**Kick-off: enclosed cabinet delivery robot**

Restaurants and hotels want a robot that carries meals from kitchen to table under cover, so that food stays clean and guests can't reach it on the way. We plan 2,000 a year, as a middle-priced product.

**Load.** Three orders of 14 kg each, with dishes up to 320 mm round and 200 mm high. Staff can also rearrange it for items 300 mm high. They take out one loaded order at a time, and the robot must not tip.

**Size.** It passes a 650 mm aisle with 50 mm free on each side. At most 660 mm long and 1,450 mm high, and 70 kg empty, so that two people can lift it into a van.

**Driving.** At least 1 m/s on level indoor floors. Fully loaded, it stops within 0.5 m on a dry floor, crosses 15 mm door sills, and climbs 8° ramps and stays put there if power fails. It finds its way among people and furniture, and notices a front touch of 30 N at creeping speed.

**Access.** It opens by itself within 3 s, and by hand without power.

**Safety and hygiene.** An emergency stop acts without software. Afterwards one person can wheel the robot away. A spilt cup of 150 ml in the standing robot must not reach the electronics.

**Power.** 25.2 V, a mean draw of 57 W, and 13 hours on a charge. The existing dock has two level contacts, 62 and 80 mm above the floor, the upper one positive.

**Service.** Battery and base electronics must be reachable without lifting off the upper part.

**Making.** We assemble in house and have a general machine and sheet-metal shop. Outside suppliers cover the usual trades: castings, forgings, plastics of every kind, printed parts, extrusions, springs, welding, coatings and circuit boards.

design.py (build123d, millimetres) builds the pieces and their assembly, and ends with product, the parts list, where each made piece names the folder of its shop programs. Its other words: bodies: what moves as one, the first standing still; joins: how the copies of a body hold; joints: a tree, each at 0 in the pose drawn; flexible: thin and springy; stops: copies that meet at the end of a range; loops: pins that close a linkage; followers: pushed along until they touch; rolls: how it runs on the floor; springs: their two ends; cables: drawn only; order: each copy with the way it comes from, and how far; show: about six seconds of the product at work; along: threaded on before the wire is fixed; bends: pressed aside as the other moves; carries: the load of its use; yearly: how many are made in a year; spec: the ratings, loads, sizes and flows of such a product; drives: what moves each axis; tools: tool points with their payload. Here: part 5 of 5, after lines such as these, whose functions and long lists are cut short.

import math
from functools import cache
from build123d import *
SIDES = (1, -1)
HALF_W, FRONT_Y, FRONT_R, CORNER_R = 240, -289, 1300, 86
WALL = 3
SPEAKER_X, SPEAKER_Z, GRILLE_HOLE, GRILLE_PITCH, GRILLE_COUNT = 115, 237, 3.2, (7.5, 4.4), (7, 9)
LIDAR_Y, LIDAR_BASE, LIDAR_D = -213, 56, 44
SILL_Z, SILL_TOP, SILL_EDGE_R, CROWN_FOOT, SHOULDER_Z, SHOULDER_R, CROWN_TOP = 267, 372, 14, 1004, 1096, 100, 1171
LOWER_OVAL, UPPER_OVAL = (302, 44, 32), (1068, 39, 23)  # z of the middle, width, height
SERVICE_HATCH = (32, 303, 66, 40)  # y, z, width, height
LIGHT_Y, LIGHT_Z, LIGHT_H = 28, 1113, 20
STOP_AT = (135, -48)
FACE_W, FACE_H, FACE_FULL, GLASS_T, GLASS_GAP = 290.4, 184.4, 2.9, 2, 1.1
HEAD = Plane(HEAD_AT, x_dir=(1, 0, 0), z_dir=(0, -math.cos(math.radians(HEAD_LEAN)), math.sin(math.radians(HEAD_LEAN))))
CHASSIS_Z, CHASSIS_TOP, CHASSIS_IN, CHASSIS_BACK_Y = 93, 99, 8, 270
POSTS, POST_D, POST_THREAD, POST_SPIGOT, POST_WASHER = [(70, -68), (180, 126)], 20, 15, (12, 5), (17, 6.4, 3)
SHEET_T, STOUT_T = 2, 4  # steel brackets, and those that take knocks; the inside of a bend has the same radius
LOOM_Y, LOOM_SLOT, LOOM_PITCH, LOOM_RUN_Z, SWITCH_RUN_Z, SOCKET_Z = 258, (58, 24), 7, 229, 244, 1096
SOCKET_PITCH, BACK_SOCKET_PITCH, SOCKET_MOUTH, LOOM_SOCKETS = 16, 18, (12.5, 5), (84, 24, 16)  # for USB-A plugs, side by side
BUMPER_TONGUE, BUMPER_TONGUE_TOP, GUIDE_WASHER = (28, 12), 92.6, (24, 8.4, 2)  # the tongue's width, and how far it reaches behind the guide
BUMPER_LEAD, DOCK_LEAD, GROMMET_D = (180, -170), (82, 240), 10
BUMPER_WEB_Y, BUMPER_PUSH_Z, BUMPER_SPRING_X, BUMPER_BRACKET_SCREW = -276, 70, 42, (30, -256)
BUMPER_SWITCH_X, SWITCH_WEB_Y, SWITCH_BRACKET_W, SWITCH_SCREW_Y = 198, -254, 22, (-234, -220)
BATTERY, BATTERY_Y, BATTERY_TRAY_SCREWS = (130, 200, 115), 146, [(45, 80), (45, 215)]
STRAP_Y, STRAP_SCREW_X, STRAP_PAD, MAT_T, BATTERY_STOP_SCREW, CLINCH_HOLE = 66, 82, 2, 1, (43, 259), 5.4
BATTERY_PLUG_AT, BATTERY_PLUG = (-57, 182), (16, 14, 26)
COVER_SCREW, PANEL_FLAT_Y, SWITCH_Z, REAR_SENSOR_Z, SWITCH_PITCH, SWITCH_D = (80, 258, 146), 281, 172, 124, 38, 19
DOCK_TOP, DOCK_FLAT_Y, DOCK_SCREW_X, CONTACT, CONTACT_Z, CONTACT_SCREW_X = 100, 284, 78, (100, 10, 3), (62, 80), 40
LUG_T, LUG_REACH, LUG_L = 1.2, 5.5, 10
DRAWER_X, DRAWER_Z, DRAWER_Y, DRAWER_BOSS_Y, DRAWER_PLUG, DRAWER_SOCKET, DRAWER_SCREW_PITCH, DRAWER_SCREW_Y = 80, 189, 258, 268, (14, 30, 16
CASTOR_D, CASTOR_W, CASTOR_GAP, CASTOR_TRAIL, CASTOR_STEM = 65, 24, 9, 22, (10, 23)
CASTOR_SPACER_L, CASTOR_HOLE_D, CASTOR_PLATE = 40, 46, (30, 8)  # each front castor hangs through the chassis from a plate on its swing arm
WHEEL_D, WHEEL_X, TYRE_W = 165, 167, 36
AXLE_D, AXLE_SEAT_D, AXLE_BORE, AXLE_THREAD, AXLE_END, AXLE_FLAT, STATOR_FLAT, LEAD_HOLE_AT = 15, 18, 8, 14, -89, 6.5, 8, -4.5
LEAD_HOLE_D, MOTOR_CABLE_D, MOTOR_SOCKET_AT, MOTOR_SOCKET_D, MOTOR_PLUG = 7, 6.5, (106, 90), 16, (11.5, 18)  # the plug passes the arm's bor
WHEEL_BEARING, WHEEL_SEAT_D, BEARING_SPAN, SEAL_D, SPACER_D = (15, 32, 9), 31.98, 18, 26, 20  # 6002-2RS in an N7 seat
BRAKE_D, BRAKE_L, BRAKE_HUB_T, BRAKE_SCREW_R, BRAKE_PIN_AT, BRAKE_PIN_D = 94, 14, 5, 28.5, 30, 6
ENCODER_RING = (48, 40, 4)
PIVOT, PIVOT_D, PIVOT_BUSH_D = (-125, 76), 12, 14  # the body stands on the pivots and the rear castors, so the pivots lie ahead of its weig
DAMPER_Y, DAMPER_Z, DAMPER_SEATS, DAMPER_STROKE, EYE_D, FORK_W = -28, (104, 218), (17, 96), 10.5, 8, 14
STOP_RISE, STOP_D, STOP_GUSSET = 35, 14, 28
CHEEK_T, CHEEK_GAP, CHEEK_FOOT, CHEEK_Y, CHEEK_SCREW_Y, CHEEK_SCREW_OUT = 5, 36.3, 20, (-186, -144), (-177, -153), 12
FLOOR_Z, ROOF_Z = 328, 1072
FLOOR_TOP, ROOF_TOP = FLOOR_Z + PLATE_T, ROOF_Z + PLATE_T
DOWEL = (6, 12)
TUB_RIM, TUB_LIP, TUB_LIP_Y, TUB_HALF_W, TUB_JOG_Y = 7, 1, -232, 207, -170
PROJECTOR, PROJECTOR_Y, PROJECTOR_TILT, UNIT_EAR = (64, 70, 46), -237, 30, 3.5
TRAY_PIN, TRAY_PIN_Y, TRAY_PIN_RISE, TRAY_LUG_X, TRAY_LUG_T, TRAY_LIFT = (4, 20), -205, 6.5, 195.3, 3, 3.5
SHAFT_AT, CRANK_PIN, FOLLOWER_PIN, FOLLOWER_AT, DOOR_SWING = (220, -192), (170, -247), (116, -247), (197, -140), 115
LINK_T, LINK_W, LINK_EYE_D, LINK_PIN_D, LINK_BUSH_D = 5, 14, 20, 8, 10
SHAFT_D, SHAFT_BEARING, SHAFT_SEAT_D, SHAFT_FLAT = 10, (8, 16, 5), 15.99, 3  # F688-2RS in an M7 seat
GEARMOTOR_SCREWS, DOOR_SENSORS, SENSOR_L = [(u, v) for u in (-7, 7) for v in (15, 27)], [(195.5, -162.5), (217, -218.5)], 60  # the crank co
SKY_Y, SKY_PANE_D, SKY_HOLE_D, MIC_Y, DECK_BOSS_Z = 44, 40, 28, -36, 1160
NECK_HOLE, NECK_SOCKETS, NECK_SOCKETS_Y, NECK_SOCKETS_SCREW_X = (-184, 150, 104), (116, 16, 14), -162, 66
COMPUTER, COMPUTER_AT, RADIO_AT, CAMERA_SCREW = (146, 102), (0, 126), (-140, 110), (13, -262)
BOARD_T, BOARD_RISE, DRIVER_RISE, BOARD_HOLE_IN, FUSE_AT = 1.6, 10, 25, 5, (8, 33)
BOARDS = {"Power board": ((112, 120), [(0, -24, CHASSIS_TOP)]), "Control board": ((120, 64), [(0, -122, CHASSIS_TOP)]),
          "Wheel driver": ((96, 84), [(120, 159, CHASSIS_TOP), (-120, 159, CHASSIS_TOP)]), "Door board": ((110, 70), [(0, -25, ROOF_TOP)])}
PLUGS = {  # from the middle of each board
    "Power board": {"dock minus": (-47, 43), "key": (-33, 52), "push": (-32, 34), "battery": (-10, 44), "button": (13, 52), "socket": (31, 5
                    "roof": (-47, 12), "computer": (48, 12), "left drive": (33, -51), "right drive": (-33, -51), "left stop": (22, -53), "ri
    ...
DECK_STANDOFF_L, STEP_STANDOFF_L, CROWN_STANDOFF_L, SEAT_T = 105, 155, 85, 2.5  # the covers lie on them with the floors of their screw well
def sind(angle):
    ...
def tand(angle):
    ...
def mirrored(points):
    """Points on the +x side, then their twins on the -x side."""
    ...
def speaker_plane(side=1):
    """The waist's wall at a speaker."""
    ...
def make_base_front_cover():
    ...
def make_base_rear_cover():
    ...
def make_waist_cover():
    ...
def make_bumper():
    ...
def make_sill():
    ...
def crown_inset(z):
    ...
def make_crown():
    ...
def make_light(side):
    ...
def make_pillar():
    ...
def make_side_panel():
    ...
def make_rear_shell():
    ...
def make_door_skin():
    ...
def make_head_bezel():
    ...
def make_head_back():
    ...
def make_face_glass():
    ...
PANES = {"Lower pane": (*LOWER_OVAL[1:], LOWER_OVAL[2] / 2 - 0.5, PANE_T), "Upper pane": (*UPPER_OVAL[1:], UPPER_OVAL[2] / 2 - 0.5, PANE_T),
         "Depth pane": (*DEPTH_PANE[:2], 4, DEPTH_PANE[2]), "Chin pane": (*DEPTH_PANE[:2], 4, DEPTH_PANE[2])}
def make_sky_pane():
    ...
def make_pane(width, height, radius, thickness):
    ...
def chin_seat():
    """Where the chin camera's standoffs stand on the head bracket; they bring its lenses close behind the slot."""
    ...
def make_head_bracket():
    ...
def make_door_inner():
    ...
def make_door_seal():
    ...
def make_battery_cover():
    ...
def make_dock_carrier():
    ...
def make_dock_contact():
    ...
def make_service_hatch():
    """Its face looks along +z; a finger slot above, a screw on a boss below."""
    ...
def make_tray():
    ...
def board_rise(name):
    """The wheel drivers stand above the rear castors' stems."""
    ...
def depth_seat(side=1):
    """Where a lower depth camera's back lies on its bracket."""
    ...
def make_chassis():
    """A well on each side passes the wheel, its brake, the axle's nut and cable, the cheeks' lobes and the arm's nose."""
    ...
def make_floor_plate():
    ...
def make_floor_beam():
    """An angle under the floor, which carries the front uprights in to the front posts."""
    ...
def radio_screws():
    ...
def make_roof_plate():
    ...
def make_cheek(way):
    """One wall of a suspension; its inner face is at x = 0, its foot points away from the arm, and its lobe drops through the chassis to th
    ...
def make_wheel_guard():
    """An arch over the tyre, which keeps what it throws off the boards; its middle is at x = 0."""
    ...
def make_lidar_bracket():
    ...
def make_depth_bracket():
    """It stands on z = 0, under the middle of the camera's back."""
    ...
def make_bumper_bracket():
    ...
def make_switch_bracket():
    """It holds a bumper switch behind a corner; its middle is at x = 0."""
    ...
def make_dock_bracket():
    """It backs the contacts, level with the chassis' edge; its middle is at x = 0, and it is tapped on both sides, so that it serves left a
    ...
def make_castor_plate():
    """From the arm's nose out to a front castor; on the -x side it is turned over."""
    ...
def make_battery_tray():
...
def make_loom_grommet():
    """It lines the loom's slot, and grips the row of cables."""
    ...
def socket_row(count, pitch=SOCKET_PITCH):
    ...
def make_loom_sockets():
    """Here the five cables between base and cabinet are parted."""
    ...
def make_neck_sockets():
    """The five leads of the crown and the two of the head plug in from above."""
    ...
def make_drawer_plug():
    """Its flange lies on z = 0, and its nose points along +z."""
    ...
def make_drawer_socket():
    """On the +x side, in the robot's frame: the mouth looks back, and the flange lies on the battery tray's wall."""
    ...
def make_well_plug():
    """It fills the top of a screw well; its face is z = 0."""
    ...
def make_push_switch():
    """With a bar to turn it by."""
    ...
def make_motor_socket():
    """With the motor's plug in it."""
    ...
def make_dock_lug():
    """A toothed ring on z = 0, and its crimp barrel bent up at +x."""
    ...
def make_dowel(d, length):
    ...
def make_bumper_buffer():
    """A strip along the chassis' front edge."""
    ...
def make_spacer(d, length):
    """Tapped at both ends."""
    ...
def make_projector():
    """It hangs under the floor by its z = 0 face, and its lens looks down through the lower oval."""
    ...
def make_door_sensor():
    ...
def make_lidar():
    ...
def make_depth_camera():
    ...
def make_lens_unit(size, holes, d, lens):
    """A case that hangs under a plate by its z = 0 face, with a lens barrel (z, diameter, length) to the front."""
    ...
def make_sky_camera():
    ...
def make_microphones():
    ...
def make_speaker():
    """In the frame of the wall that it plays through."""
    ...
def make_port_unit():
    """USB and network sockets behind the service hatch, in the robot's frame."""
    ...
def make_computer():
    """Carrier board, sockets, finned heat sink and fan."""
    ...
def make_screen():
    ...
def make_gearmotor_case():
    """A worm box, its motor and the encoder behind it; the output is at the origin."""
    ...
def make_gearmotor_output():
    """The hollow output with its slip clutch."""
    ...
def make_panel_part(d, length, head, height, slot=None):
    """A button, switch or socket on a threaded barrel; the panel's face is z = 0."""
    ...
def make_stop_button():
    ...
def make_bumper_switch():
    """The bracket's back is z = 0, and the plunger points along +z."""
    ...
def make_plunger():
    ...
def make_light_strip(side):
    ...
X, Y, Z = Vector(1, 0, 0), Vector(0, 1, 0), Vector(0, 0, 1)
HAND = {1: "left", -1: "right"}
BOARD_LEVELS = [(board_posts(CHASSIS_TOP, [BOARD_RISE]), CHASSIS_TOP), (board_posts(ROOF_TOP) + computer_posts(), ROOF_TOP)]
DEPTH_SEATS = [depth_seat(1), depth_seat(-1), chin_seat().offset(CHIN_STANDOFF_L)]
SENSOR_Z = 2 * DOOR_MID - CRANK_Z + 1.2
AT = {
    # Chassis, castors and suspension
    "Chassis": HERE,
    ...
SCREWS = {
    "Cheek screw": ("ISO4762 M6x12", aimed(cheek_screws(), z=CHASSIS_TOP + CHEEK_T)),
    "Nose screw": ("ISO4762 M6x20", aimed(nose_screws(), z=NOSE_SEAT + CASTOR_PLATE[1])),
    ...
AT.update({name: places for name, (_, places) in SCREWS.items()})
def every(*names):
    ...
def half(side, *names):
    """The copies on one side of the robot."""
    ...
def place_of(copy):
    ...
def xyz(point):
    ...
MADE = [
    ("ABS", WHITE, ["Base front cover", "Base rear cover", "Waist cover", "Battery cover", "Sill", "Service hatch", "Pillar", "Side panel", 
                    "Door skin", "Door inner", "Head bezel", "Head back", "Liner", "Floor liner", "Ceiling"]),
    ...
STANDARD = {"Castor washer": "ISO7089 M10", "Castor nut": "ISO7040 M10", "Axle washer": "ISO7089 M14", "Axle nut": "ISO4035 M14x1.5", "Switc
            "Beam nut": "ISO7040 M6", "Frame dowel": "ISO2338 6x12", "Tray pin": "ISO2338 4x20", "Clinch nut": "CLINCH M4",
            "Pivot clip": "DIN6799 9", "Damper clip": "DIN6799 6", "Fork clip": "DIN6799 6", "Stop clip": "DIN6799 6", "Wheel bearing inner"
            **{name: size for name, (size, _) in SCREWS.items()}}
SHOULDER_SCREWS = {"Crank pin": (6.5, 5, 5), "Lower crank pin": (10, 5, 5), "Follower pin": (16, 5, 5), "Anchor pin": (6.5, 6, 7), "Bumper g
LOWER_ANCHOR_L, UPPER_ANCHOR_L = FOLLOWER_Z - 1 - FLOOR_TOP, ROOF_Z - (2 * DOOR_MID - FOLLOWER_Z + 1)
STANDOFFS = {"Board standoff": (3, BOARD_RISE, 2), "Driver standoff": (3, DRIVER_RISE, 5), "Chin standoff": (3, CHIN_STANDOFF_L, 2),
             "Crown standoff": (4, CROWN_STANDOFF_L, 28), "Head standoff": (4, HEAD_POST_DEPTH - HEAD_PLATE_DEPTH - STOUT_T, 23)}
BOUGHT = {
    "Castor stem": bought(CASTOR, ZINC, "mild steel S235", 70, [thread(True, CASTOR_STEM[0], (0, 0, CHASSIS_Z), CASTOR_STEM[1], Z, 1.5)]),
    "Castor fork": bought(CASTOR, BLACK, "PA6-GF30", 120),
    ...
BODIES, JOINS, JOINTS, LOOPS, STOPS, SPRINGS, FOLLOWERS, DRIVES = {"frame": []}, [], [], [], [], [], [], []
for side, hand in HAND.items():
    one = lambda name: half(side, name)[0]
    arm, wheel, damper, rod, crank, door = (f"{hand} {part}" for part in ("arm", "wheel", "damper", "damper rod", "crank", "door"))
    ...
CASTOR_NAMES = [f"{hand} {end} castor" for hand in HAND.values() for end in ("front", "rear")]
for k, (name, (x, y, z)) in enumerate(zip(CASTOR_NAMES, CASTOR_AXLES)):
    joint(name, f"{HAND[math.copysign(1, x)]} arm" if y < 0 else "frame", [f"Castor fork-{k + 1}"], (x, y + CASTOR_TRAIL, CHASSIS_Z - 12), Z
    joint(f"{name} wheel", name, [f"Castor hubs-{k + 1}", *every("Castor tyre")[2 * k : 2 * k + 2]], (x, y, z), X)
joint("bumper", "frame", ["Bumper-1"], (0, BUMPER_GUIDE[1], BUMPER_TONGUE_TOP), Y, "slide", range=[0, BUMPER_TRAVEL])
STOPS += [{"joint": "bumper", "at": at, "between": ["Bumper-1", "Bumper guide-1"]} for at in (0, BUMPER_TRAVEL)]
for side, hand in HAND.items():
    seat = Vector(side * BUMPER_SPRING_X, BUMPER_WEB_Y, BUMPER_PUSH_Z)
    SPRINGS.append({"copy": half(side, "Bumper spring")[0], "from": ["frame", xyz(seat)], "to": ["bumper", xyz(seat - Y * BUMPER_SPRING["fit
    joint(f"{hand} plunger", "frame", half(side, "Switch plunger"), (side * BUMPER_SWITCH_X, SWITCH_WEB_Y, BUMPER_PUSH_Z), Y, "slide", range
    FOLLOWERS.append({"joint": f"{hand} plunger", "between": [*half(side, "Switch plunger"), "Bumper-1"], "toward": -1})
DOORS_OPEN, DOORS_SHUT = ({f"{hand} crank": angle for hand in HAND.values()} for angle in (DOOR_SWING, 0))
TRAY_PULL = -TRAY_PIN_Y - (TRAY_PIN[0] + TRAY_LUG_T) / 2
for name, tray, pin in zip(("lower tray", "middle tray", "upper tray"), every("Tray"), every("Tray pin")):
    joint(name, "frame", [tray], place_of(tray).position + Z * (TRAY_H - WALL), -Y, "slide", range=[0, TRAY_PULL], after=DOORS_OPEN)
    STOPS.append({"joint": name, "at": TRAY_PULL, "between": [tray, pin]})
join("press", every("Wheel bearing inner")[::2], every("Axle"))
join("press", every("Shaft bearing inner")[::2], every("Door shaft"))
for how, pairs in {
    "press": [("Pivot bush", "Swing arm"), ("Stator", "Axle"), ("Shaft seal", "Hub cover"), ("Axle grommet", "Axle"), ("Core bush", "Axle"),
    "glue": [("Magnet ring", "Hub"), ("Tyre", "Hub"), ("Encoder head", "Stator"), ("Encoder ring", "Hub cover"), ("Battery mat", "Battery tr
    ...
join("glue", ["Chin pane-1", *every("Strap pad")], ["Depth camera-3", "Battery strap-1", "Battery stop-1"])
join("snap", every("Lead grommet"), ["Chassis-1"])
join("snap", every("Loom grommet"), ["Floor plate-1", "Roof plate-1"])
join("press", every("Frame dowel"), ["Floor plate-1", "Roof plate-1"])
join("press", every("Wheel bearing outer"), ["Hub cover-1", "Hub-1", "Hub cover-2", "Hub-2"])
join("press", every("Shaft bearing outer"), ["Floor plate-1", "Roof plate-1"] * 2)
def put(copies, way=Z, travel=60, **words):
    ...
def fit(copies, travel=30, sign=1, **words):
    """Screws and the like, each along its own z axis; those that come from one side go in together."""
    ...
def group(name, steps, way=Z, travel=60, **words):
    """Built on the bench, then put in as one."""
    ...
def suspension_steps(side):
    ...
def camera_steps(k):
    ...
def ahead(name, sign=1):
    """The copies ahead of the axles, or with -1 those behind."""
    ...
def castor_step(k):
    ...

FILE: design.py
def base_steps():
    """The dock's leads are plugged in before the battery stands in their way."""
    boards = len(BOARD_LEVELS[0][0])
    steps = put("Chassis-1") + fit(every("Lead grommet", "Motor socket")) + fit(every("Motor socket nut")) + put("Bumper buffer-1", -Y)
    steps += castor_step(1) + castor_step(3) + fit(every("Castor washer")) + fit(every("Castor nut"))
    for k, (side, hand) in enumerate(HAND.items()):
        steps += group(f"{hand} suspension", suspension_steps(side), Z, 130) + fit(half(side, "Cheek screw"))
        plate = put(half(side, "Castor plate")) + put(half(side, "Castor spacer"), -Z) + fit(half(side, "Castor screw"))
        steps += group(f"{hand} castor plate", plate) + fit(half(side, "Nose screw")) + castor_step(2 * k)
    steps += put(every("Wheel guard"), Z, 100) + put(every("Bumper bracket", "Switch bracket", "Dock bracket"), -Z)
    steps += fit(every("Bumper bracket screw", "Switch bracket screw", "Dock bracket screw", "Spring guide screw"))
    for side in SIDES:
        steps += put(half(side, "Bumper switch", "Switch plunger"), Y, 30)
    steps += fit(every("Switch nut"))
    steps += fit(every("Board standoff")[:boards] + every("Driver standoff")) + put(every("Power board", "Control board", "Wheel driver")) + fit(every("Board screw")[:boards] + every("Driver screw"))
    dock = put("Dock carrier-1") + fit(every("Dock contact")) + fit(every("Contact screw", "Dock lug")) + fit(every("Lug screw"))
    steps += group("dock", dock, Y) + fit(every("Dock screw"), 40)
    tray = put("Battery tray-1") + fit(every("Clinch nut"), 10)
    for side in SIDES:
        tray += put(half(side, "Drawer socket"), X * side, 30) + fit(half(side, "Drawer socket screw"))
    steps += group("battery tray", tray) + fit(every("Battery tray screw")) + put("Battery mat-1", Z, 130) + put("Battery-1", Z, 130)
    steps += group("strap", put("Battery strap-1") + put("Strap pad-1", -Z, 130) + put("Loom sockets-1"), Z, 130)
    steps += [{"group": "battery stop", "steps": put("Battery stop-1") + put("Strap pad-2", -Y)}, {"put": ["@battery stop"], "path": [[0, 0, 3], [0, 60, 0]]}]
    for k in (1, 2):
        steps += group(f"depth camera {k}", camera_steps(k))
    return steps + fit(every("Bracket screw", "Battery stop screw"), 140)


def cover_steps():
    """Both covers slide on under the cabinet with their standoffs, and are screwed from below, like lidar and bumper.
    The speakers are plugged in through the open side while the front cover stands 120 out, and the lidar on its lead under the chassis."""
    front = put("Base front cover-1") + fit(every("Depth pane"), 15, -1) + put(every("Deck standoff") + ahead("Step standoff"), -Z, 170) + fit(ahead("Base cover screw"))
    front += put("Waist cover-1") + put(every("Speaker")) + fit(every("Speaker screw"), 60)
    steps = group("front cover", front, -Y, 320) + fit(ahead("Cover foot screw") + ahead("Skirt screw"))
    steps += group("lidar", put("Lidar bracket-1") + put("Lidar-1") + fit(every("Lidar screw")), -Z, 190) + fit(every("Lidar foot screw"))
    steps += fit(every("Bumper spring")) + put("Bumper-1", -Y, 180) + fit(every("Guide washer")) + fit(every("Bumper guide"))
    rear = put("Base rear cover-1") + put(ahead("Step standoff", -1), -Z, 170) + fit(ahead("Base cover screw", -1))
    steps += group("rear cover", rear, Y, 320) + fit(ahead("Cover foot screw", -1) + ahead("Skirt screw", -1) + every("Ear screw"))
    cover = put("Battery cover-1") + fit(every("Key switch", "Power button", "Charge socket", "Push switch", "Rear sensor")) + fit(every("Panel nut", "Drawer plug")) + fit(every("Drawer plug screw"))
    return steps + group("battery cover", cover, Y) + fit(every("Battery cover screw"), 40)


def door_steps(side):
    on, hand = lambda *names: half(side, *names), HAND[side]
    lower, upper = on("Crank")[::side]
    shaft = put(on("Door shaft")) + put(lower, -Z, 30) + put(upper, Z, 80) + fit(on("Crank bush"), 15, -1)
    steps = put(on("Door skin")) + put(on("Door seal"), Y, 20) + put(on("Door inner"), Y) + put(on("Door bracket"), Y) + fit(on("Door inner screw", "Door bracket screw"))
    steps += group(f"{hand} door shaft", shaft, Y) + fit(on("Crank pin", "Lower crank pin"), 15)
    for k, (link, post) in enumerate(zip(on("Follower")[::side], on("Lower anchor", "Upper anchor"))):
        follower = put(link) + fit(on("Follower bush")[2 * k : 2 * k + 2], 15, -1) + fit([post], 15, -1) + fit([on("Anchor pin")[k]], 15)
        steps += group(f"{hand} follower {k + 1}", follower, Z * SIDES[k], 30) + fit([on("Follower pin")[k]], 25)
    return steps


def head_steps():
    face = put("Face glass-1") + put("Screen-1", -HEAD.z_dir, 20)
    camera = put("Depth camera-3") + fit(every("Chin standoff", "Chin pane"))
    bracket = put("Head bracket-1") + group("chin camera", camera, chin_seat().z_dir, 30) + fit(every("Chin camera screw"), 12)
    return (put("Head bezel-1") + group("face", face, HEAD.z_dir, 30) + group("head bracket", bracket, -HEAD.z_dir, 130) + fit(every("Bezel screw"), 80) + fit(every("Head standoff"), 80)
            + put("Head back-1", -HEAD.z_dir, 80) + fit(every("Head back screw")))


def cabinet_steps():
    boards = len(BOARD_LEVELS[0][0])
    bearings = [list(rings) for rings in zip(every("Shaft bearing inner"), every("Shaft bearing outer"))]
    steps = put("Floor plate-1") + put("Loom grommet-1") + fit(every("Frame dowel")[:4]) + put(every("Post", "Floor beam"), -Z) + fit(every("Post top screw", "Beam screw")) + fit(every("Beam nut"))
    steps += put(every("Upright", "Spine")) + fit(every("Floor screw")) + put(bearings[0]) + put(bearings[2]) + put("Floor liner-1", Z, 750)
    steps += put(every("Projector", "Port unit"), -Z) + fit(every("Unit screw")) + put("Liner-1", Z, 750)
    for side, hand in HAND.items():
        steps += [{"group": f"{hand} door", "steps": door_steps(side)}, {"put": [f"@{hand} door"], "path": [[0, 0, TUB_RIM + 3], [0, -180, 0]]}]
    steps += fit(every("Lower anchor screw"))
    for side in SIDES:
        steps += [{"put": half(side, *names), "path": [[side * -130, 0, 0], [0, 0, 750]]} for names in (["Rail"], ["Rail screw", "Tray pin"], ["Tray catch"], ["Catch screw"])]
    roof = put("Roof plate-1") + put("Loom grommet-2") + fit(every("Frame dowel")[4:]) + put(bearings[1], -Z) + put(bearings[3], -Z)
    roof += fit(every("Door sensor"), 70) + fit(every("Sensor nut"), 50) + put("Ceiling-1", -Z) + put("Forward camera-1", -Z) + fit(every("Forward camera screw"))
    steps += group("roof", roof) + put(every("Upright cap")) + fit(every("Roof screw", "Cap screw", "Upper anchor screw"))
    for side in SIDES:
        steps += put(half(side, "Gearmotor", "Gearmotor output"))
    steps += fit(every("Gearmotor screw"), 40) + put("Neck sockets-1") + fit(every("Neck sockets screw"))
    steps += fit(every("Board standoff")[boards:] + every("Crown standoff")) + put(every("Door board", "Computer", "Radio")) + fit(every("Board screw")[boards:] + every("Radio screw"))
    return steps + group("sill", put("Sill-1") + fit(["Lower pane-1"]), -Z, 290) + fit(every("Sill screw"), 70) + fit(["Service hatch-1"]) + fit(every("Hatch screw"))


def crown_steps():
    steps = put("Crown-1") + fit(every("Upper pane", "Sky pane"))
    for side, hand in zip(SIDES, ("Left", "Right")):
        steps += group(f"{HAND[side]} light", put(f"{hand} light-1") + put(f"{hand} LED strip-1", X * -side), X * side, 80)
    return steps + put(every("Sky camera", "Microphone array"), -Z, 170) + fit(every("Deck unit screw"), 170) + fit(["Stop button-1"], 60) + fit(["Stop nut-1"], 170)


SWUNG_OPEN = {copy: [side * 220, -320, 0] for side, hand in HAND.items() for copy in BODIES[f"{hand} door"]}
ORDER = base_steps() + group("cabinet", cabinet_steps(), Z, 200) + fit(every("Post washer")) + fit(every("Post foot screw")) + cover_steps()
for side in SIDES:
    ORDER += put(half(side, "Pillar"), X * side) + fit(half(side, "Pillar screw"))
# The crown's leads are plugged in through the neck once it is screwed down, and the head's while it hangs over the neck on their loops
ORDER += group("crown", crown_steps(), Z, 180) + fit(every("Crown screw"), 100) + fit(every("Well plug"), 100) + group("head", head_steps(), Z, 120)
ORDER += [{"put": every("Head foot screw"), "path": [[0, 0, -70], [0, -140, 0]], "aside": SWUNG_OPEN}]
for side in SIDES:
    ORDER += put(half(side, "Side panel"), X * side, 120) + fit(half(side, "Side panel screw"))
ORDER += put("Rear shell-1", Y, 80) + fit(every("Rear shell screw"))
ORDER += [{"put": every("Tray"), "path": [[0, 10 - TRAY_PULL, 0], [0, 0, TRAY_LIFT + 0.2], [0, -370, 0]], "aside": SWUNG_OPEN}]


# ================================================================ Cables
def lead(d, *corners, carried=(None, 0), loose=0, finish="black rubber"):
    """A cable through corners, each rounded to a bend; carried is a body and how many of the first points move with it, and the next loose points hang as a slack loop."""
    points = [Vector(at) for at in corners]
    ways = [(b - a).normalized() for a, b in zip(points, points[1:])]
    through = [(points[0], ways[0])]
    for at, a, b in zip(points[1:], ways, ways[1:]):
        reach = 3.4 * d * tand(a.get_angle(b) / 2)
        through += [(at - a * reach, a), (at + b * reach, b)]
    through.append((points[-1], ways[-1]))
    del through[carried[1] : carried[1] + loose]
    return {"d": d, "finish": finish, "through": [[carried[0] if k < carried[1] else "frame", xyz(at), xyz(way)] for k, (at, way) in enumerate(through)]}


def onto(board, plug, z, copy=0):
    """The last two corners of a cable that drops from a height into a board's plug."""
    (x, y, level), (u, v) = BOARDS[board][1][copy], PLUGS[board][plug]
    return [(x + u, y + v, z), (x + u, y + v, level + board_rise(board) + BOARD_T)]


def to_loom_socket(k, way=-1):
    """The last two corners of a cable that meets one of the five couplers, from the front or from behind."""
    x, face = socket_row(5)[k], STRAP_Y + way * LOOM_SOCKETS[1] / 2
    return [(x, face + way * 24, LOOM_RUN_Z), (x, face, LOOM_RUN_Z)]


def up_the_spine(k, lane):
    """From a coupler, over the battery, to its place in the row of seven that climbs the spine."""
    return [*to_loom_socket(k, 1)[::-1], (lane * LOOM_PITCH, 200, LOOM_RUN_Z), (lane * LOOM_PITCH, LOOM_Y, LOOM_RUN_Z)]


def to_computer(lane):
    """Over the roof the row fans out to the sockets at the computer's back."""
    x, back = socket_row(6, BACK_SOCKET_PITCH)[lane + 2], COMPUTER_AT[1] + COMPUTER[1] / 2
    return [(lane * LOOM_PITCH, LOOM_Y, SOCKET_Z), (x, back + 46, SOCKET_Z), (x, back, SOCKET_Z)]


def from_computer(k):
    """Out of a socket at the computer's front."""
    x, front = socket_row(7)[k], COMPUTER_AT[1] - COMPUTER[1] / 2
    return [(x, front, SOCKET_Z), (x, front - 34, SOCKET_Z)]


def under_the_board(k):
    """The fixed lead of a neck socket, as far as the door board's back edge."""
    x, z = socket_row(7)[k], ROOF_TOP + 4.5
    return [(x, 14, z), (x, NECK_SOCKETS_Y + NECK_SOCKETS[1] / 2, z)]


def into_neck(k, z):
    """The last two corners of a lead that drops from a height into a neck socket."""
    return [(socket_row(7)[k], NECK_SOCKETS_Y, level) for level in (z, ROOF_TOP + NECK_SOCKETS[2])]


def from_crown(k):
    """Under the collar, up through the neck's hole, and down into a socket."""
    x, y = socket_row(7)[k], NECK_SOCKETS_Y + 22
    return [(x, y + 30, 1100), (x, y, 1100), (x, y, 1124), *into_neck(k, 1124)]


SOCKET_BACK = DRAWER_Y - DRAWER_SOCKET[2]


def wheel_cables(k, side):
    """Four cores leave the motor's cable in the axle's bore, and bend out through the cross hole to the stator."""
    hand, axle, (x, y) = HAND[side], WHEEL_D / 2, MOTOR_SOCKET_AT
    driver = lambda plug, z: onto("Wheel driver", plug, z, k)
    sheath_end, brake = side * (WHEEL_X - 20), side * (WHEEL_X + BRAKE_AT + BRAKE_L / 2)
    cores = [lead(2, (sheath_end, v, axle + u), (side * (WHEEL_X + LEAD_HOLE_AT - u - 1), v, axle + u), (side * (WHEEL_X + LEAD_HOLE_AT - u - 1), v, axle + 31), carried=(f"{hand} arm", 4))
             for u in (0, -2) for v in (-1, 1)]
    rim = BRAKE_D / 2 * sind(45)
    return [*cores,
            lead(MOTOR_CABLE_D, (sheath_end, 0, axle), (side * 54, 0, axle), (side * 54, 70, 52), (side * x, y, 52), (side * x, y, CHASSIS_Z - MOTOR_PLUG[1]), carried=(f"{hand} arm", 2), loose=2),
            lead(MOTOR_CABLE_D, (side * x, y, CHASSIS_Z + 20), (side * x, y, 184), *driver("motor", 184)),
            lead(3, (brake, rim, axle + rim), (brake, rim + 14, axle + rim + 14), (brake, rim + 14, 200), (brake, 100, 200), (brake, 112, 140), *driver("brake", 140), carried=(f"{hand} arm", 2), loose=2),
            lead(6, *onto("Power board", f"{hand} drive", 162)[::-1], (side * 56, -34, 162), (side * 82, 30, 162), (side * 82, 128, 162), *driver("supply", 162), finish="red rubber"),
            lead(4, *onto("Control board", f"{hand} drive", 151)[::-1], (side * 50, -54, 151), (side * 74, -10, 151), (side * 92, 40, 151), (side * 92, 116, 151), *driver("bus", 151)),
            lead(3, *onto("Power board", f"{hand} stop", 171)[::-1], (side * 56, -34, 171), (side * 78, 30, 171), (side * 78, 140, 171), *driver("stop", 171), finish="yellow rubber"),
            lead(3, (side * (DRAWER_X + 5), SOCKET_BACK, DRAWER_Z - 10), (side * (DRAWER_X + 5), 208, DRAWER_Z - 10), *driver("sensor", DRAWER_Z - 10))]


def cover_cables():
    """On the battery cover each part is wired to a drawer plug; from the sockets the leads run beside the battery to the power board."""
    y, face, tail = PANEL_FLAT_Y - 17, DRAWER_X - DRAWER_PLUG[0] / 2, SWITCH_D / 2 - 1.5
    runs = [lead(3.5, (0, y, SWITCH_Z + tail), (0, y, DRAWER_Z + 10), (face, y, DRAWER_Z + 10)),
            lead(3.5, (0, y, REAR_SENSOR_Z + tail), (-SWITCH_PITCH / 2, y, 153), (-SWITCH_PITCH / 2, y, DRAWER_Z + 10), (-face, y, DRAWER_Z + 10))]
    for side, plugs in zip(SIDES, (("socket", "button"), ("key", "push"))):
        runs += [lead(3.5, (side * (SWITCH_PITCH + tail), y, SWITCH_Z), (side * face, y, DRAWER_Z - 11)),
                 lead(3, (side * (SWITCH_PITCH + tail), y + 4, REAR_SENSOR_Z), (side * 60, y + 4, REAR_SENSOR_Z), (side * 60, y + 4, DRAWER_Z), (side * face, y, DRAWER_Z))]
        for plug, z in zip(plugs, (DRAWER_Z - 4, DRAWER_Z + 4)):
            end = onto("Power board", plug, z)
            runs.append(lead(3.5, (side * (DRAWER_X - 2), SOCKET_BACK, z), (side * (DRAWER_X - 2), end[0][1], z), *end))
    return runs


def base_cables():
    power = lambda plug, z: onto("Power board", plug, z)
    control = lambda plug, z: onto("Control board", plug, z)
    (x, z), y = BATTERY_PLUG_AT, BATTERY_Y + BATTERY[1] / 2 + BATTERY_PLUG[1] / 2
    runs = [lead(7, (x, y, z + BATTERY_PLUG[2] / 2), (x, y, 232), (x, 50, 232), (x - 3, 20, 200), *power("battery", 200), finish="red rubber"),
            lead(2.5, *power("control", 135)[::-1], *control("supply", 135)),
            lead(4, (0, LIDAR_Y + LIDAR_BASE / 2, 190), *control("lidar", 190)),
            lead(6, *power("roof", LOOM_RUN_Z)[::-1], *to_loom_socket(0)),
            lead(4.5, *control("computer", LOOM_RUN_Z)[::-1], *to_loom_socket(1)),
            lead(5, *power("computer", LOOM_RUN_Z)[::-1], *to_loom_socket(4))]
    for side, z, plug in zip(SIDES, CONTACT_Z[::-1], ("dock plus", "dock minus")):
        x, y = side * DOCK_LEAD[0], DOCK_FLAT_Y - LUG_L
        runs.append(lead(3, (side * LUG_REACH, y, z), (side * LUG_REACH, y - 22, z), (x, DOCK_LEAD[1], z), (x, DOCK_LEAD[1], 113), (x + side * 2, 50, 113), (side * 68, 30, 140), *power(plug, 140)))
    for k, (side, hand) in enumerate(HAND.items()):
        seat, speaker = depth_seat(side), speaker_plane(side)
        runs += [*wheel_cables(k, side),
                 lead(3, speaker.offset(-26).origin, speaker.offset(-42).origin, *control(f"{hand} speaker", SPEAKER_Z)),
                 lead(3, (side * BUMPER_SWITCH_X, SWITCH_WEB_Y + STOUT_T + 22, BUMPER_PUSH_Z), (side * BUMPER_SWITCH_X, -195, BUMPER_PUSH_Z), (side * BUMPER_LEAD[0], BUMPER_LEAD[1], BUMPER_PUSH_Z),
                      (side * BUMPER_LEAD[0], BUMPER_LEAD[1], 178), *control(f"{hand} bumper", 178)),
                 lead(4.5, seat.origin, seat.offset(-28).origin, (side * 36, -172, 150), (side * 9, -120, 170), (side * 9, -40, LOOM_RUN_Z), *to_loom_socket(3 - k))]
    return runs

def cabinet_cables():
    doors = lambda plug, z: onto("Door board", plug, z)
    low, back = ROOF_TOP + 7, NECK_SOCKETS_Y + NECK_SOCKETS[1] / 2
    runs = [lead(6, *up_the_spine(0, -3), (-3 * LOOM_PITCH, LOOM_Y, 1132), (-3 * LOOM_PITCH, 90, 1132), *doors("supply", 1132)),
            *(lead(d, *up_the_spine(k, lane), *to_computer(lane)) for d, k, lane in ((4.5, 1, -2), (4.5, 2, -1), (4.5, 3, 1), (5, 4, 3))),
            lead(4.5, (0, PROJECTOR_Y + PROJECTOR[1] / 2, 296), (0, -180, 296), (0, -145, 279), (0, -95, 279), (0, -50, 300), (0, LOOM_Y, 300), *to_computer(0)),
            lead(4.5, (196, SERVICE_HATCH[0] + 14, 306), (120, SERVICE_HATCH[0] + 14, 306), (2 * LOOM_PITCH, 160, 306), (2 * LOOM_PITCH, LOOM_Y, 306), *to_computer(2)),
            lead(4, *from_computer(0), (RADIO_AT[0] + 56, 41, low + 4), (RADIO_AT[0] + 56, 90, low), (RADIO_AT[0] + 22, 90, low)),
            *(lead(d, *from_computer(k), *under_the_board(k)) for d, k in ((3, 1), (4, 2), (3, 3), (5, 4))),
            lead(3, *from_computer(5), (40, 14, low - 2.5), (40, -90, low - 2.5), (80, -140, low - 2.5), (80, -186, low - 2.5), (70, CAMERA_SCREW[1], low + 2), (0, CAMERA_SCREW[1], low + 2), (0, CAMERA_SCREW[1], ROOF_Z)),
            lead(4, *from_computer(6), (40, 20, 1124), *doors("computer", 1124)),
            lead(3, (socket_row(7)[5], back, low), (socket_row(7)[5], -125, low), (22, -70, 1112), *doors("stop", 1112))]
    for side, hand in HAND.items():
        k = 3 + 3 * side
        runs += [lead(4, (side * (SHAFT_AT[0] - 11.5), SHAFT_AT[1] + 70, ROOF_TOP + 13), (side * 150, SHAFT_AT[1] + 70, ROOF_TOP + 13), (side * 90, -96, 1120), *doors(f"{hand} motor", 1120)),
                 lead(3, (socket_row(7)[k], back, low + 2), (socket_row(7)[k], -125, low + 2), (side * 70, -60, low + 8), (side * 76, -10, 1104), *doors(f"{hand} light", 1104)),
                 lead(3, (side * (HALF_W - crown_inset(LIGHT_Z) - WALL), LIGHT_Y + 20, LIGHT_Z), (side * 200, LIGHT_Y + 20, LIGHT_Z), (side * 120, -50, 1100), *from_crown(k))]
        for (x, y), plug, by in zip(DOOR_SENSORS, ("shut", "open"), ((120, -75), (186, -84))):
            runs.append(lead(3, (side * x, y, SENSOR_Z + SENSOR_L), (side * x, y, 1112), (side * by[0], by[1], 1112), *doors(f"{hand} {plug}", 1112)))
    screen, chin = Plane(HEAD.location * Pos(socket_row(7)[4], 16, -GLASS_T - 11)), DEPTH_SEATS[2]
    return runs + [lead(3, (*STOP_AT, CROWN_TOP - 44), (*STOP_AT, 1106), (100, -48, 1106), (60, -76, 1106), *from_crown(5)),
                   lead(3, (0, SKY_Y - 17, 1152), (0, 8, 1152), (0, -30, 1136), *from_crown(3)),
                   lead(3, (-22, MIC_Y, DECK_BOSS_Z - 6), (-22, MIC_Y, 1134), (-26, -62, 1130), *from_crown(1)),
                   lead(5, screen.origin, screen.offset(-40).origin, (64, -174, 1204), (64, NECK_SOCKETS_Y, 1140), *into_neck(4, 1140)),
                   lead(4, chin.origin, chin.offset(-50).origin, (-60, -180, 1196), (-60, NECK_SOCKETS_Y, 1140), *into_neck(2, 1140))]


product = {
    "name": "Enclosed cabinet delivery robot",
    "yearly": 2000,
    "pieces": {**{name: {"folder": name.lower().replace(" ", "_"), "material": material, "finish": finish, **({"flexible": True} if name == "Tray catch" else {})}
                  for material, finish, names in MADE for name in names},
               **{name: {"bought": size} for name, size in STANDARD.items()}, **BOUGHT},
    "bodies": BODIES,
    "joins": JOINS,
    "joints": JOINTS,
    "loops": LOOPS,
    "stops": STOPS,
    "springs": SPRINGS,
    "followers": FOLLOWERS,
    "bends": [["Bumper buffer-1", "Bumper-1"], *([catch, tray] for catch, tray in zip(every("Tray catch"), 2 * every("Tray")))],
    "drives": DRIVES,
    "rolls": {"along": [0, -1, 0], "wheels": [[f"{hand} wheel", *half(side, "Tyre")] for side, hand in HAND.items()] + [[f"{name} wheel", f"Castor tyre-{2 * k + 1}"] for k, name in enumerate(CASTOR_NAMES)]},
    "tools": [{"on": tray, "at": xyz(place_of(tray).position + Z * 6), "payload_kg": 14} for tray in every("Tray")],
    "carries": [{"on": [tray], "newtons": 137} for tray in every("Tray")],
    # Rails:  battery 25.2 V (21 to 29.4), 35 Ah, 30 A peak, through a 30 A fuse and the main relay; charged at 9 A from the dock contacts or 6 A from the socket, through diodes and a 15 A fuse.
    #         With the key on, the power button pulls the main relay in and the control board holds it; it switches off with 5% left. It senses dock and socket, and won't drive with the cord in.
    #         stop loop 25.2 V, 2 A PTC, through the push switch and the stop button: the only feed of the three drive relays' coils, of the wheel drivers' gates and, in RUN, of the brakes (2 x 0.5 A).
    #         drive 25.2 V, through two stop relays in series, each also switched by the control board: 2 x 13 A peak to the wheel drivers, 2 x 1 A to the door board and its lights.
    #         A third relay charges the drivers through 33 ohms and a 0.2 A PTC, and opens again once the second has closed.
    #         push 25.2 V, 1.5 A PTC, straight from the battery: in PUSH the switch opens the stop loop and both brakes, also with the key out, the stop pressed or the main fuse blown.
    #         12 V, 5 A converter on the power board, 3.4 A at most: computer with its USB units, screen, lidar, door and rear sensors, and the wheel drivers' logic.
    #         5 V, 5 A converter on the power board, 1.5 A at most, while it speaks: control board with its audio amplifiers. The wheel drivers and the door board make their own 5 V and 3.3 V.
    # Mean draw, unloaded and driving 40% of the time: computer, sensors, screen and boards 43 W at the battery, traction 7, brakes 2.5, lights 2, relays at holding voltage and gates 2.5.
    # That is 57 W, or 14.7 h from 95% of 882 Wh; laden and never standing it is 93 W and 9 h.
    # Wheel motors, with Hall sensors and encoders: each on its wheel driver, by one 6.5 mm cable through the axle and a plug under the chassis. They brake electrically while the stop loop is closed. The drivers hold the robot to 1 m/s, though the motors' 834 degrees a second would give 1.2 m/s.
    # Holding brakes: each on its wheel driver, which holds it open at half voltage; stop loop and push feed come by a yellow cable from the power board. Rear sensors: on the wheel drivers' CAN.
    # Door gearmotors with encoders, four door sensors, lights and stop button: door board, one cable each; its supply and the stop loop share the 6 mm cable up the spine.
    # Bumper switches, lidar, speakers and the wheel drivers' CAN: control board, one cable each. Key switch, power button and push switch: power board.
    # Three depth cameras, forward and sky cameras, microphones, projector, radio, port unit, screen, control board and door board: computer, one USB cable each; it drives its own fan.
    # Both boards have a USB serial bridge, the control board also a hub and the audio codec.
    # The cables between base and cabinet part at the loom sockets, those of crown and head at the neck sockets, and those of the battery cover at its drawer plugs.
    "cables": base_cables() + cover_cables() + cabinet_cables(),
    "order": ORDER,
    "show": [{"move": {"roll": -500}, "seconds": 1.5}, {"move": DOORS_OPEN, "seconds": 1.2}, {"move": {"middle tray": 140}, "seconds": 0.8}, {"move": {"middle tray": 0}, "seconds": 0.7},
             {"move": DOORS_SHUT, "seconds": 1}, {"move": {"roll": 0, **{name: 180 for name in CASTOR_NAMES}}, "seconds": 1.3}],
    "spec": {"size": [593, 489, 1288], "grams": 60000, "volts": 25.2, "watts": 57, "run_hours": 13},
}

if __name__ == "__main__":

    def placed(name, piece=None):
        piece = piece or make_screw(SCREWS[name][0])
        return [at * piece for at in AT[name]]

    assembly = Compound(children=[
        *placed("Chassis", make_chassis()),  # Chassis
        *placed("Castor stem", make_castor_stem()),  # Castor stem
        *placed("Castor fork", make_castor_fork()),  # Castor fork
        *placed("Castor hubs", make_castor_hubs()),  # Castor hubs
        *placed("Castor tyre", make_castor_tyre()),  # Castor tyre
        *placed("Castor washer", make_tube(20, 10.5, 2)),  # Castor washer
        *placed("Castor nut", make_nut(10, 16, 8.4, 3)),  # Castor nut
        *placed("Castor spacer", make_nut(CASTOR_STEM[0], 17, CASTOR_SPACER_L)),  # Castor spacer
        *placed("Castor plate", make_castor_plate()),  # Castor plate
        *placed("Left cheek", make_cheek(1)),  # Left cheek
        *placed("Right cheek", make_cheek(-1)),  # Right cheek
        *placed("Swing arm", make_swing_arm()),  # Swing arm
        *placed("Pivot bush", make_bush(PIVOT_D, PIVOT_BUSH_D, 20, 11, 1)),  # Pivot bush
        *placed("Pivot pin", make_pivot_pin()),  # Pivot pin
        *placed("Pivot clip", make_clip(9, 18.5, 1.1)),  # Pivot clip
        *placed("Damper body", make_damper_body()),  # Damper body
        *placed("Damper rod", make_damper_rod()),  # Damper rod
        *placed("Damper spring", make_spring(**WHEEL_SPRING)),  # Damper spring
        *placed("Damper pin", make_clevis_pin(PIN_GRIP)),  # Damper pin
        *placed("Damper clip", make_clip(6, 12, 0.7)),  # Damper clip
        *placed("Fork pin", make_clevis_pin(FORK_W + 0.2)),  # Fork pin
        *placed("Fork clip", make_clip(6, 12, 0.7)),  # Fork clip
        *placed("Stop pin", make_clevis_pin(PIN_GRIP)),  # Stop pin
        *placed("Stop clip", make_clip(6, 12, 0.7)),  # Stop clip
        *placed("Stop sleeve", make_tube(STOP_D, EYE_D, CHEEK_GAP - 1)),  # Stop sleeve
        *placed("Axle", make_axle()),  # Axle
        *placed("Stator", make_stator()),  # Stator
        *placed("Encoder head", make_pane(10, 14, 1, 11)),  # Encoder head
        *placed("Encoder ring", make_tube(*ENCODER_RING)),  # Encoder ring
        *placed("Wheel bearing inner", make_ring(WHEEL_BEARING, False)),  # Wheel bearing inner
        *placed("Wheel bearing outer", make_ring(WHEEL_BEARING, True)),  # Wheel bearing outer
        *placed("Hub", make_hub()),  # Hub
        *placed("Magnet ring", make_magnet_ring()),  # Magnet ring
        *placed("Hub cover", make_hub_cover()),  # Hub cover
        *placed("Shaft seal", make_tube(SEAL_D, 20, 4)),  # Shaft seal
        *placed("Tyre", make_tyre()),  # Tyre
        *placed("Axle spacer", make_axle_spacer()),  # Axle spacer
        *placed("Wave washer", make_wave_washer()),  # Wave washer
        *placed("Brake hub", make_brake_hub()),  # Brake hub
        *placed("Brake", make_brake()),  # Brake
        *placed("Axle grommet", make_bush(MOTOR_CABLE_D + 0.1, AXLE_BORE + 0.3, 12, 8, 1.2)),  # Axle grommet
        *placed("Core bush", make_tube(LEAD_HOLE_D, 5.6, STATOR_FLAT - AXLE_BORE / 2)),  # Core bush
        *placed("Axle washer", make_tube(28, 15, 2.5)),  # Axle washer
        *placed("Axle nut", make_nut(AXLE_THREAD, 21, 7)),  # Axle nut
        *placed("Motor socket", make_motor_socket()),  # Motor socket
        *placed("Motor socket nut", make_nut(MOTOR_SOCKET_D, 19, 2.5)),  # Motor socket nut
        *placed("Wheel guard", make_wheel_guard()),  # Wheel guard
        *placed("Bumper", make_bumper()),  # Bumper
        *placed("Bumper buffer", make_bumper_buffer()),  # Bumper buffer
        *placed("Bumper guide", make_shoulder_screw(*SHOULDER_SCREWS["Bumper guide"])),  # Bumper guide
        *placed("Guide washer", make_tube(*GUIDE_WASHER)),  # Guide washer
        *placed("Switch bracket", make_switch_bracket()),  # Switch bracket
        *placed("Bumper bracket", make_bumper_bracket()),  # Bumper bracket
        *placed("Bumper spring", make_spring(**BUMPER_SPRING)),  # Bumper spring
        *placed("Bumper switch", make_bumper_switch()),  # Bumper switch
        *placed("Switch plunger", make_plunger()),  # Switch plunger
        *placed("Switch nut", make_nut(8, 13, 4)),  # Switch nut
        *placed("Lidar bracket", make_lidar_bracket()),  # Lidar bracket
        *placed("Lidar", make_lidar()),  # Lidar
        *placed("Depth bracket", make_depth_bracket()),  # Depth bracket
        *placed("Depth camera", make_depth_camera()),  # Depth camera
        *placed("Battery tray", make_battery_tray()),  # Battery tray
        *placed("Battery mat", make_pane(BATTERY[0] - 6, BATTERY[1] - 16, 4, MAT_T)),  # Battery mat
        *placed("Battery", make_battery()),  # Battery
        *placed("Battery strap", make_battery_strap()),  # Battery strap
        *placed("Battery stop", make_battery_stop()),  # Battery stop
        *placed("Strap pad", make_pane(110, 22, 2, STRAP_PAD + 0.8)),  # Strap pad
        *placed("Clinch nut", make_clinch_nut()),  # Clinch nut
        *placed("Lead grommet", make_grommet(GROMMET_D, 5, CHASSIS_TOP - CHASSIS_Z)),  # Lead grommet
        *placed("Loom grommet", make_loom_grommet()),  # Loom grommet
        *placed("Loom sockets", make_loom_sockets()),  # Loom sockets
        *placed("Power board", make_board("Power board")),  # Power board
        *placed("Control board", make_board("Control board")),  # Control board
        *placed("Wheel driver", make_board("Wheel driver")),  # Wheel driver
        *placed("Door board", make_board("Door board")),  # Door board
        *placed("Board standoff", make_standoff(*STANDOFFS["Board standoff"][:2])),  # Board standoff
        *placed("Driver standoff", make_standoff(*STANDOFFS["Driver standoff"][:2])),  # Driver standoff
        *placed("Deck standoff", make_spacer(4, DECK_STANDOFF_L)),  # Deck standoff
        *placed("Step standoff", make_spacer(4, STEP_STANDOFF_L)),  # Step standoff
        *placed("Base front cover", make_base_front_cover()),  # Base front cover
        *placed("Depth pane", make_pane(*PANES["Depth pane"])),  # Depth pane
        *placed("Base rear cover", make_base_rear_cover()),  # Base rear cover
        *placed("Waist cover", make_waist_cover()),  # Waist cover
        *placed("Speaker", make_speaker()),  # Speaker
        *placed("Battery cover", make_battery_cover()),  # Battery cover
        *placed("Key switch", make_panel_part(SWITCH_D, 22, 22, 3, (2, 8, 2.5))),  # Key switch
        *placed("Power button", make_panel_part(SWITCH_D, 22, 22, 2)),  # Power button
        *placed("Charge socket", make_panel_part(SWITCH_D, 22, 22, 3, (12, 12, 9))),  # Charge socket
        *placed("Push switch", make_push_switch()),  # Push switch
        *placed("Rear sensor", make_panel_part(SWITCH_D, 22, 22, 2)),  # Rear sensor
        *placed("Panel nut", make_nut(SWITCH_D, 22, 2.5)),  # Panel nut
        *placed("Drawer plug", make_drawer_plug()),  # Drawer plug
        *placed("Drawer socket", make_drawer_socket()),  # Drawer socket
        *placed("Dock bracket", make_dock_bracket()),  # Dock bracket
        *placed("Dock carrier", make_dock_carrier()),  # Dock carrier
        *placed("Dock contact", make_dock_contact()),  # Dock contact
        *placed("Dock lug", make_dock_lug()),  # Dock lug
        *placed("Post", make_post()),  # Post
        *placed("Post washer", make_tube(*POST_WASHER)),  # Post washer
        *placed("Beam nut", make_nut(6, 10, 5.2, 1.8)),  # Beam nut
        *placed("Floor plate", make_floor_plate()),  # Floor plate
        *placed("Floor beam", make_floor_beam()),  # Floor beam
        *placed("Frame dowel", make_dowel(*DOWEL)),  # Frame dowel
        *placed("Upright", make_upright()),  # Upright
        *placed("Spine", make_spine()),  # Spine
        *placed("Roof plate", make_roof_plate()),  # Roof plate
        *placed("Upright cap", make_upright_cap()),  # Upright cap
        *placed("Floor liner", make_floor_liner()),  # Floor liner
        *placed("Liner", make_liner()),  # Liner
        *placed("Ceiling", make_ceiling()),  # Ceiling
        *placed("Rail", make_rail()),  # Rail
        *placed("Tray pin", make_dowel(*TRAY_PIN)),  # Tray pin
        *placed("Tray catch", make_tray_catch()),  # Tray catch
        *placed("Tray", make_tray()),  # Tray
        *placed("Projector", make_projector()),  # Projector
        *placed("Port unit", make_port_unit()),  # Port unit
        *placed("Door skin", make_door_skin()),  # Door skin
        *placed("Door inner", make_door_inner()),  # Door inner
        *placed("Door seal", make_door_seal()),  # Door seal
        *placed("Door bracket", make_door_bracket()),  # Door bracket
        *placed("Door shaft", make_door_shaft()),  # Door shaft
        *placed("Crank", make_crank()),  # Crank
        *placed("Follower", make_follower()),  # Follower
        *placed("Crank bush", make_bush(LINK_PIN_D, LINK_BUSH_D, 15, LINK_T, 1)),  # Crank bush
        *placed("Follower bush", make_bush(LINK_PIN_D, LINK_BUSH_D, 15, LINK_T, 1)),  # Follower bush
        *placed("Crank pin", make_shoulder_screw(*SHOULDER_SCREWS["Crank pin"])),  # Crank pin
        *placed("Lower crank pin", make_shoulder_screw(*SHOULDER_SCREWS["Lower crank pin"])),  # Lower crank pin
        *placed("Follower pin", make_shoulder_screw(*SHOULDER_SCREWS["Follower pin"])),  # Follower pin
        *placed("Anchor pin", make_shoulder_screw(*SHOULDER_SCREWS["Anchor pin"])),  # Anchor pin
        *placed("Lower anchor", make_nut(6, 10, LOWER_ANCHOR_L)),  # Lower anchor
        *placed("Upper anchor", make_nut(6, 10, UPPER_ANCHOR_L)),  # Upper anchor
        *placed("Shaft bearing inner", make_ring(SHAFT_BEARING, False)),  # Shaft bearing inner
        *placed("Shaft bearing outer", make_ring(SHAFT_BEARING, True, 18)),  # Shaft bearing outer
        *placed("Gearmotor", make_gearmotor_case()),  # Gearmotor
        *placed("Gearmotor output", make_gearmotor_output()),  # Gearmotor output
        *placed("Door sensor", make_door_sensor()),  # Door sensor
        *placed("Sensor nut", make_nut(8, 13, 4)),  # Sensor nut
        *placed("Sill", make_sill()),  # Sill
        *placed("Lower pane", make_pane(*PANES["Lower pane"])),  # Lower pane
        *placed("Service hatch", make_service_hatch()),  # Service hatch
        *placed("Pillar", make_pillar()),  # Pillar
        *placed("Side panel", make_side_panel()),  # Side panel
        *placed("Rear shell", make_rear_shell()),  # Rear shell
        *placed("Crown standoff", make_standoff(*STANDOFFS["Crown standoff"][:2])),  # Crown standoff
        *placed("Crown", make_crown()),  # Crown
        *placed("Well plug", make_well_plug()),  # Well plug
        *placed("Upper pane", make_pane(*PANES["Upper pane"])),  # Upper pane
        *placed("Sky pane", make_sky_pane()),  # Sky pane
        *placed("Left light", make_light(1)),  # Left light
        *placed("Right light", make_light(-1)),  # Right light
        *placed("Left LED strip", make_light_strip(1)),  # Left LED strip
        *placed("Right LED strip", make_light_strip(-1)),  # Right LED strip
        *placed("Stop button", make_stop_button()),  # Stop button
        *placed("Stop nut", make_nut(22, 26, 2.5)),  # Stop nut
        *placed("Sky camera", make_sky_camera()),  # Sky camera
        *placed("Microphone array", make_microphones()),  # Microphone array
        *placed("Forward camera", make_lens_unit((38, 22, 14), mirrored([(CAMERA_SCREW[0], 0)]), 3, (ROOF_Z - UPPER_OVAL[0], 12, 9))),  # Forward camera
        *placed("Computer", make_computer()),  # Computer
        *placed("Radio", make_case(44, 60, 14, [(0, y - RADIO_AT[1]) for _, y in radio_screws()], 3.4, 2)),  # Radio
        *placed("Neck sockets", make_neck_sockets()),  # Neck sockets
        *placed("Head bracket", make_head_bracket()),  # Head bracket
        *placed("Head bezel", make_head_bezel()),  # Head bezel
        *placed("Face glass", make_face_glass()),  # Face glass
        *placed("Screen", make_screen()),  # Screen
        *placed("Chin standoff", make_standoff(*STANDOFFS["Chin standoff"][:2])),  # Chin standoff
        *placed("Chin pane", make_pane(*PANES["Chin pane"])),  # Chin pane
        *placed("Head standoff", make_standoff(*STANDOFFS["Head standoff"][:2])),  # Head standoff
        *placed("Head back", make_head_back()),  # Head back
        *placed("Cheek screw"),  # Cheek screw
        *placed("Nose screw"),  # Nose screw
        *placed("Castor screw"),  # Castor screw
        *placed("Hub screw"),  # Hub screw
        *placed("Brake screw"),  # Brake screw
        *placed("Axle set screw"),  # Axle set screw
        *placed("Bumper bracket screw"),  # Bumper bracket screw
        *placed("Switch bracket screw"),  # Switch bracket screw
        *placed("Dock bracket screw"),  # Dock bracket screw

        *placed("Lidar foot screw"),  # Lidar foot screw
        *placed("Spring guide screw"),  # Spring guide screw
        *placed("Lidar screw"),  # Lidar screw
        *placed("Camera screw"),  # Camera screw
        *placed("Chin camera screw"),  # Chin camera screw
        *placed("Battery stop screw"),  # Battery stop screw
        *placed("Bracket screw"),  # Bracket screw
        *placed("Battery tray screw"),  # Battery tray screw
        *placed("Board screw"),  # Board screw
        *placed("Driver screw"),  # Driver screw
        *placed("Base cover screw"),  # Base cover screw
        *placed("Cover foot screw"),  # Cover foot screw
        *placed("Skirt screw"),  # Skirt screw
        *placed("Ear screw"),  # Ear screw
        *placed("Drawer plug screw"),  # Drawer plug screw
        *placed("Drawer socket screw"),  # Drawer socket screw
        *placed("Speaker screw"),  # Speaker screw
        *placed("Battery cover screw"),  # Battery cover screw
        *placed("Dock screw"),  # Dock screw
        *placed("Contact screw"),  # Contact screw
        *placed("Lug screw"),  # Lug screw
        *placed("Post foot screw"),  # Post foot screw
        *placed("Beam screw"),  # Beam screw
        *placed("Post top screw"),  # Post top screw
        *placed("Floor screw"),  # Floor screw
        *placed("Roof screw"),  # Roof screw
        *placed("Cap screw"),  # Cap screw
        *placed("Unit screw"),  # Unit screw
        *placed("Rail screw"),  # Rail screw
        *placed("Catch screw"),  # Catch screw
        *placed("Door inner screw"),  # Door inner screw
        *placed("Door bracket screw"),  # Door bracket screw
        *placed("Lower anchor screw"),  # Lower anchor screw
        *placed("Upper anchor screw"),  # Upper anchor screw
        *placed("Gearmotor screw"),  # Gearmotor screw
        *placed("Sill screw"),  # Sill screw
        *placed("Hatch screw"),  # Hatch screw
        *placed("Pillar screw"),  # Pillar screw
        *placed("Side panel screw"),  # Side panel screw
        *placed("Rear shell screw"),  # Rear shell screw
        *placed("Crown screw"),  # Crown screw
        *placed("Deck unit screw"),  # Deck unit screw
        *placed("Forward camera screw"),  # Forward camera screw
        *placed("Radio screw"),  # Radio screw
        *placed("Neck sockets screw"),  # Neck sockets screw
        *placed("Bezel screw"),  # Bezel screw
        *placed("Head back screw"),  # Head back screw
        *placed("Head foot screw"),  # Head foot screw
    ])
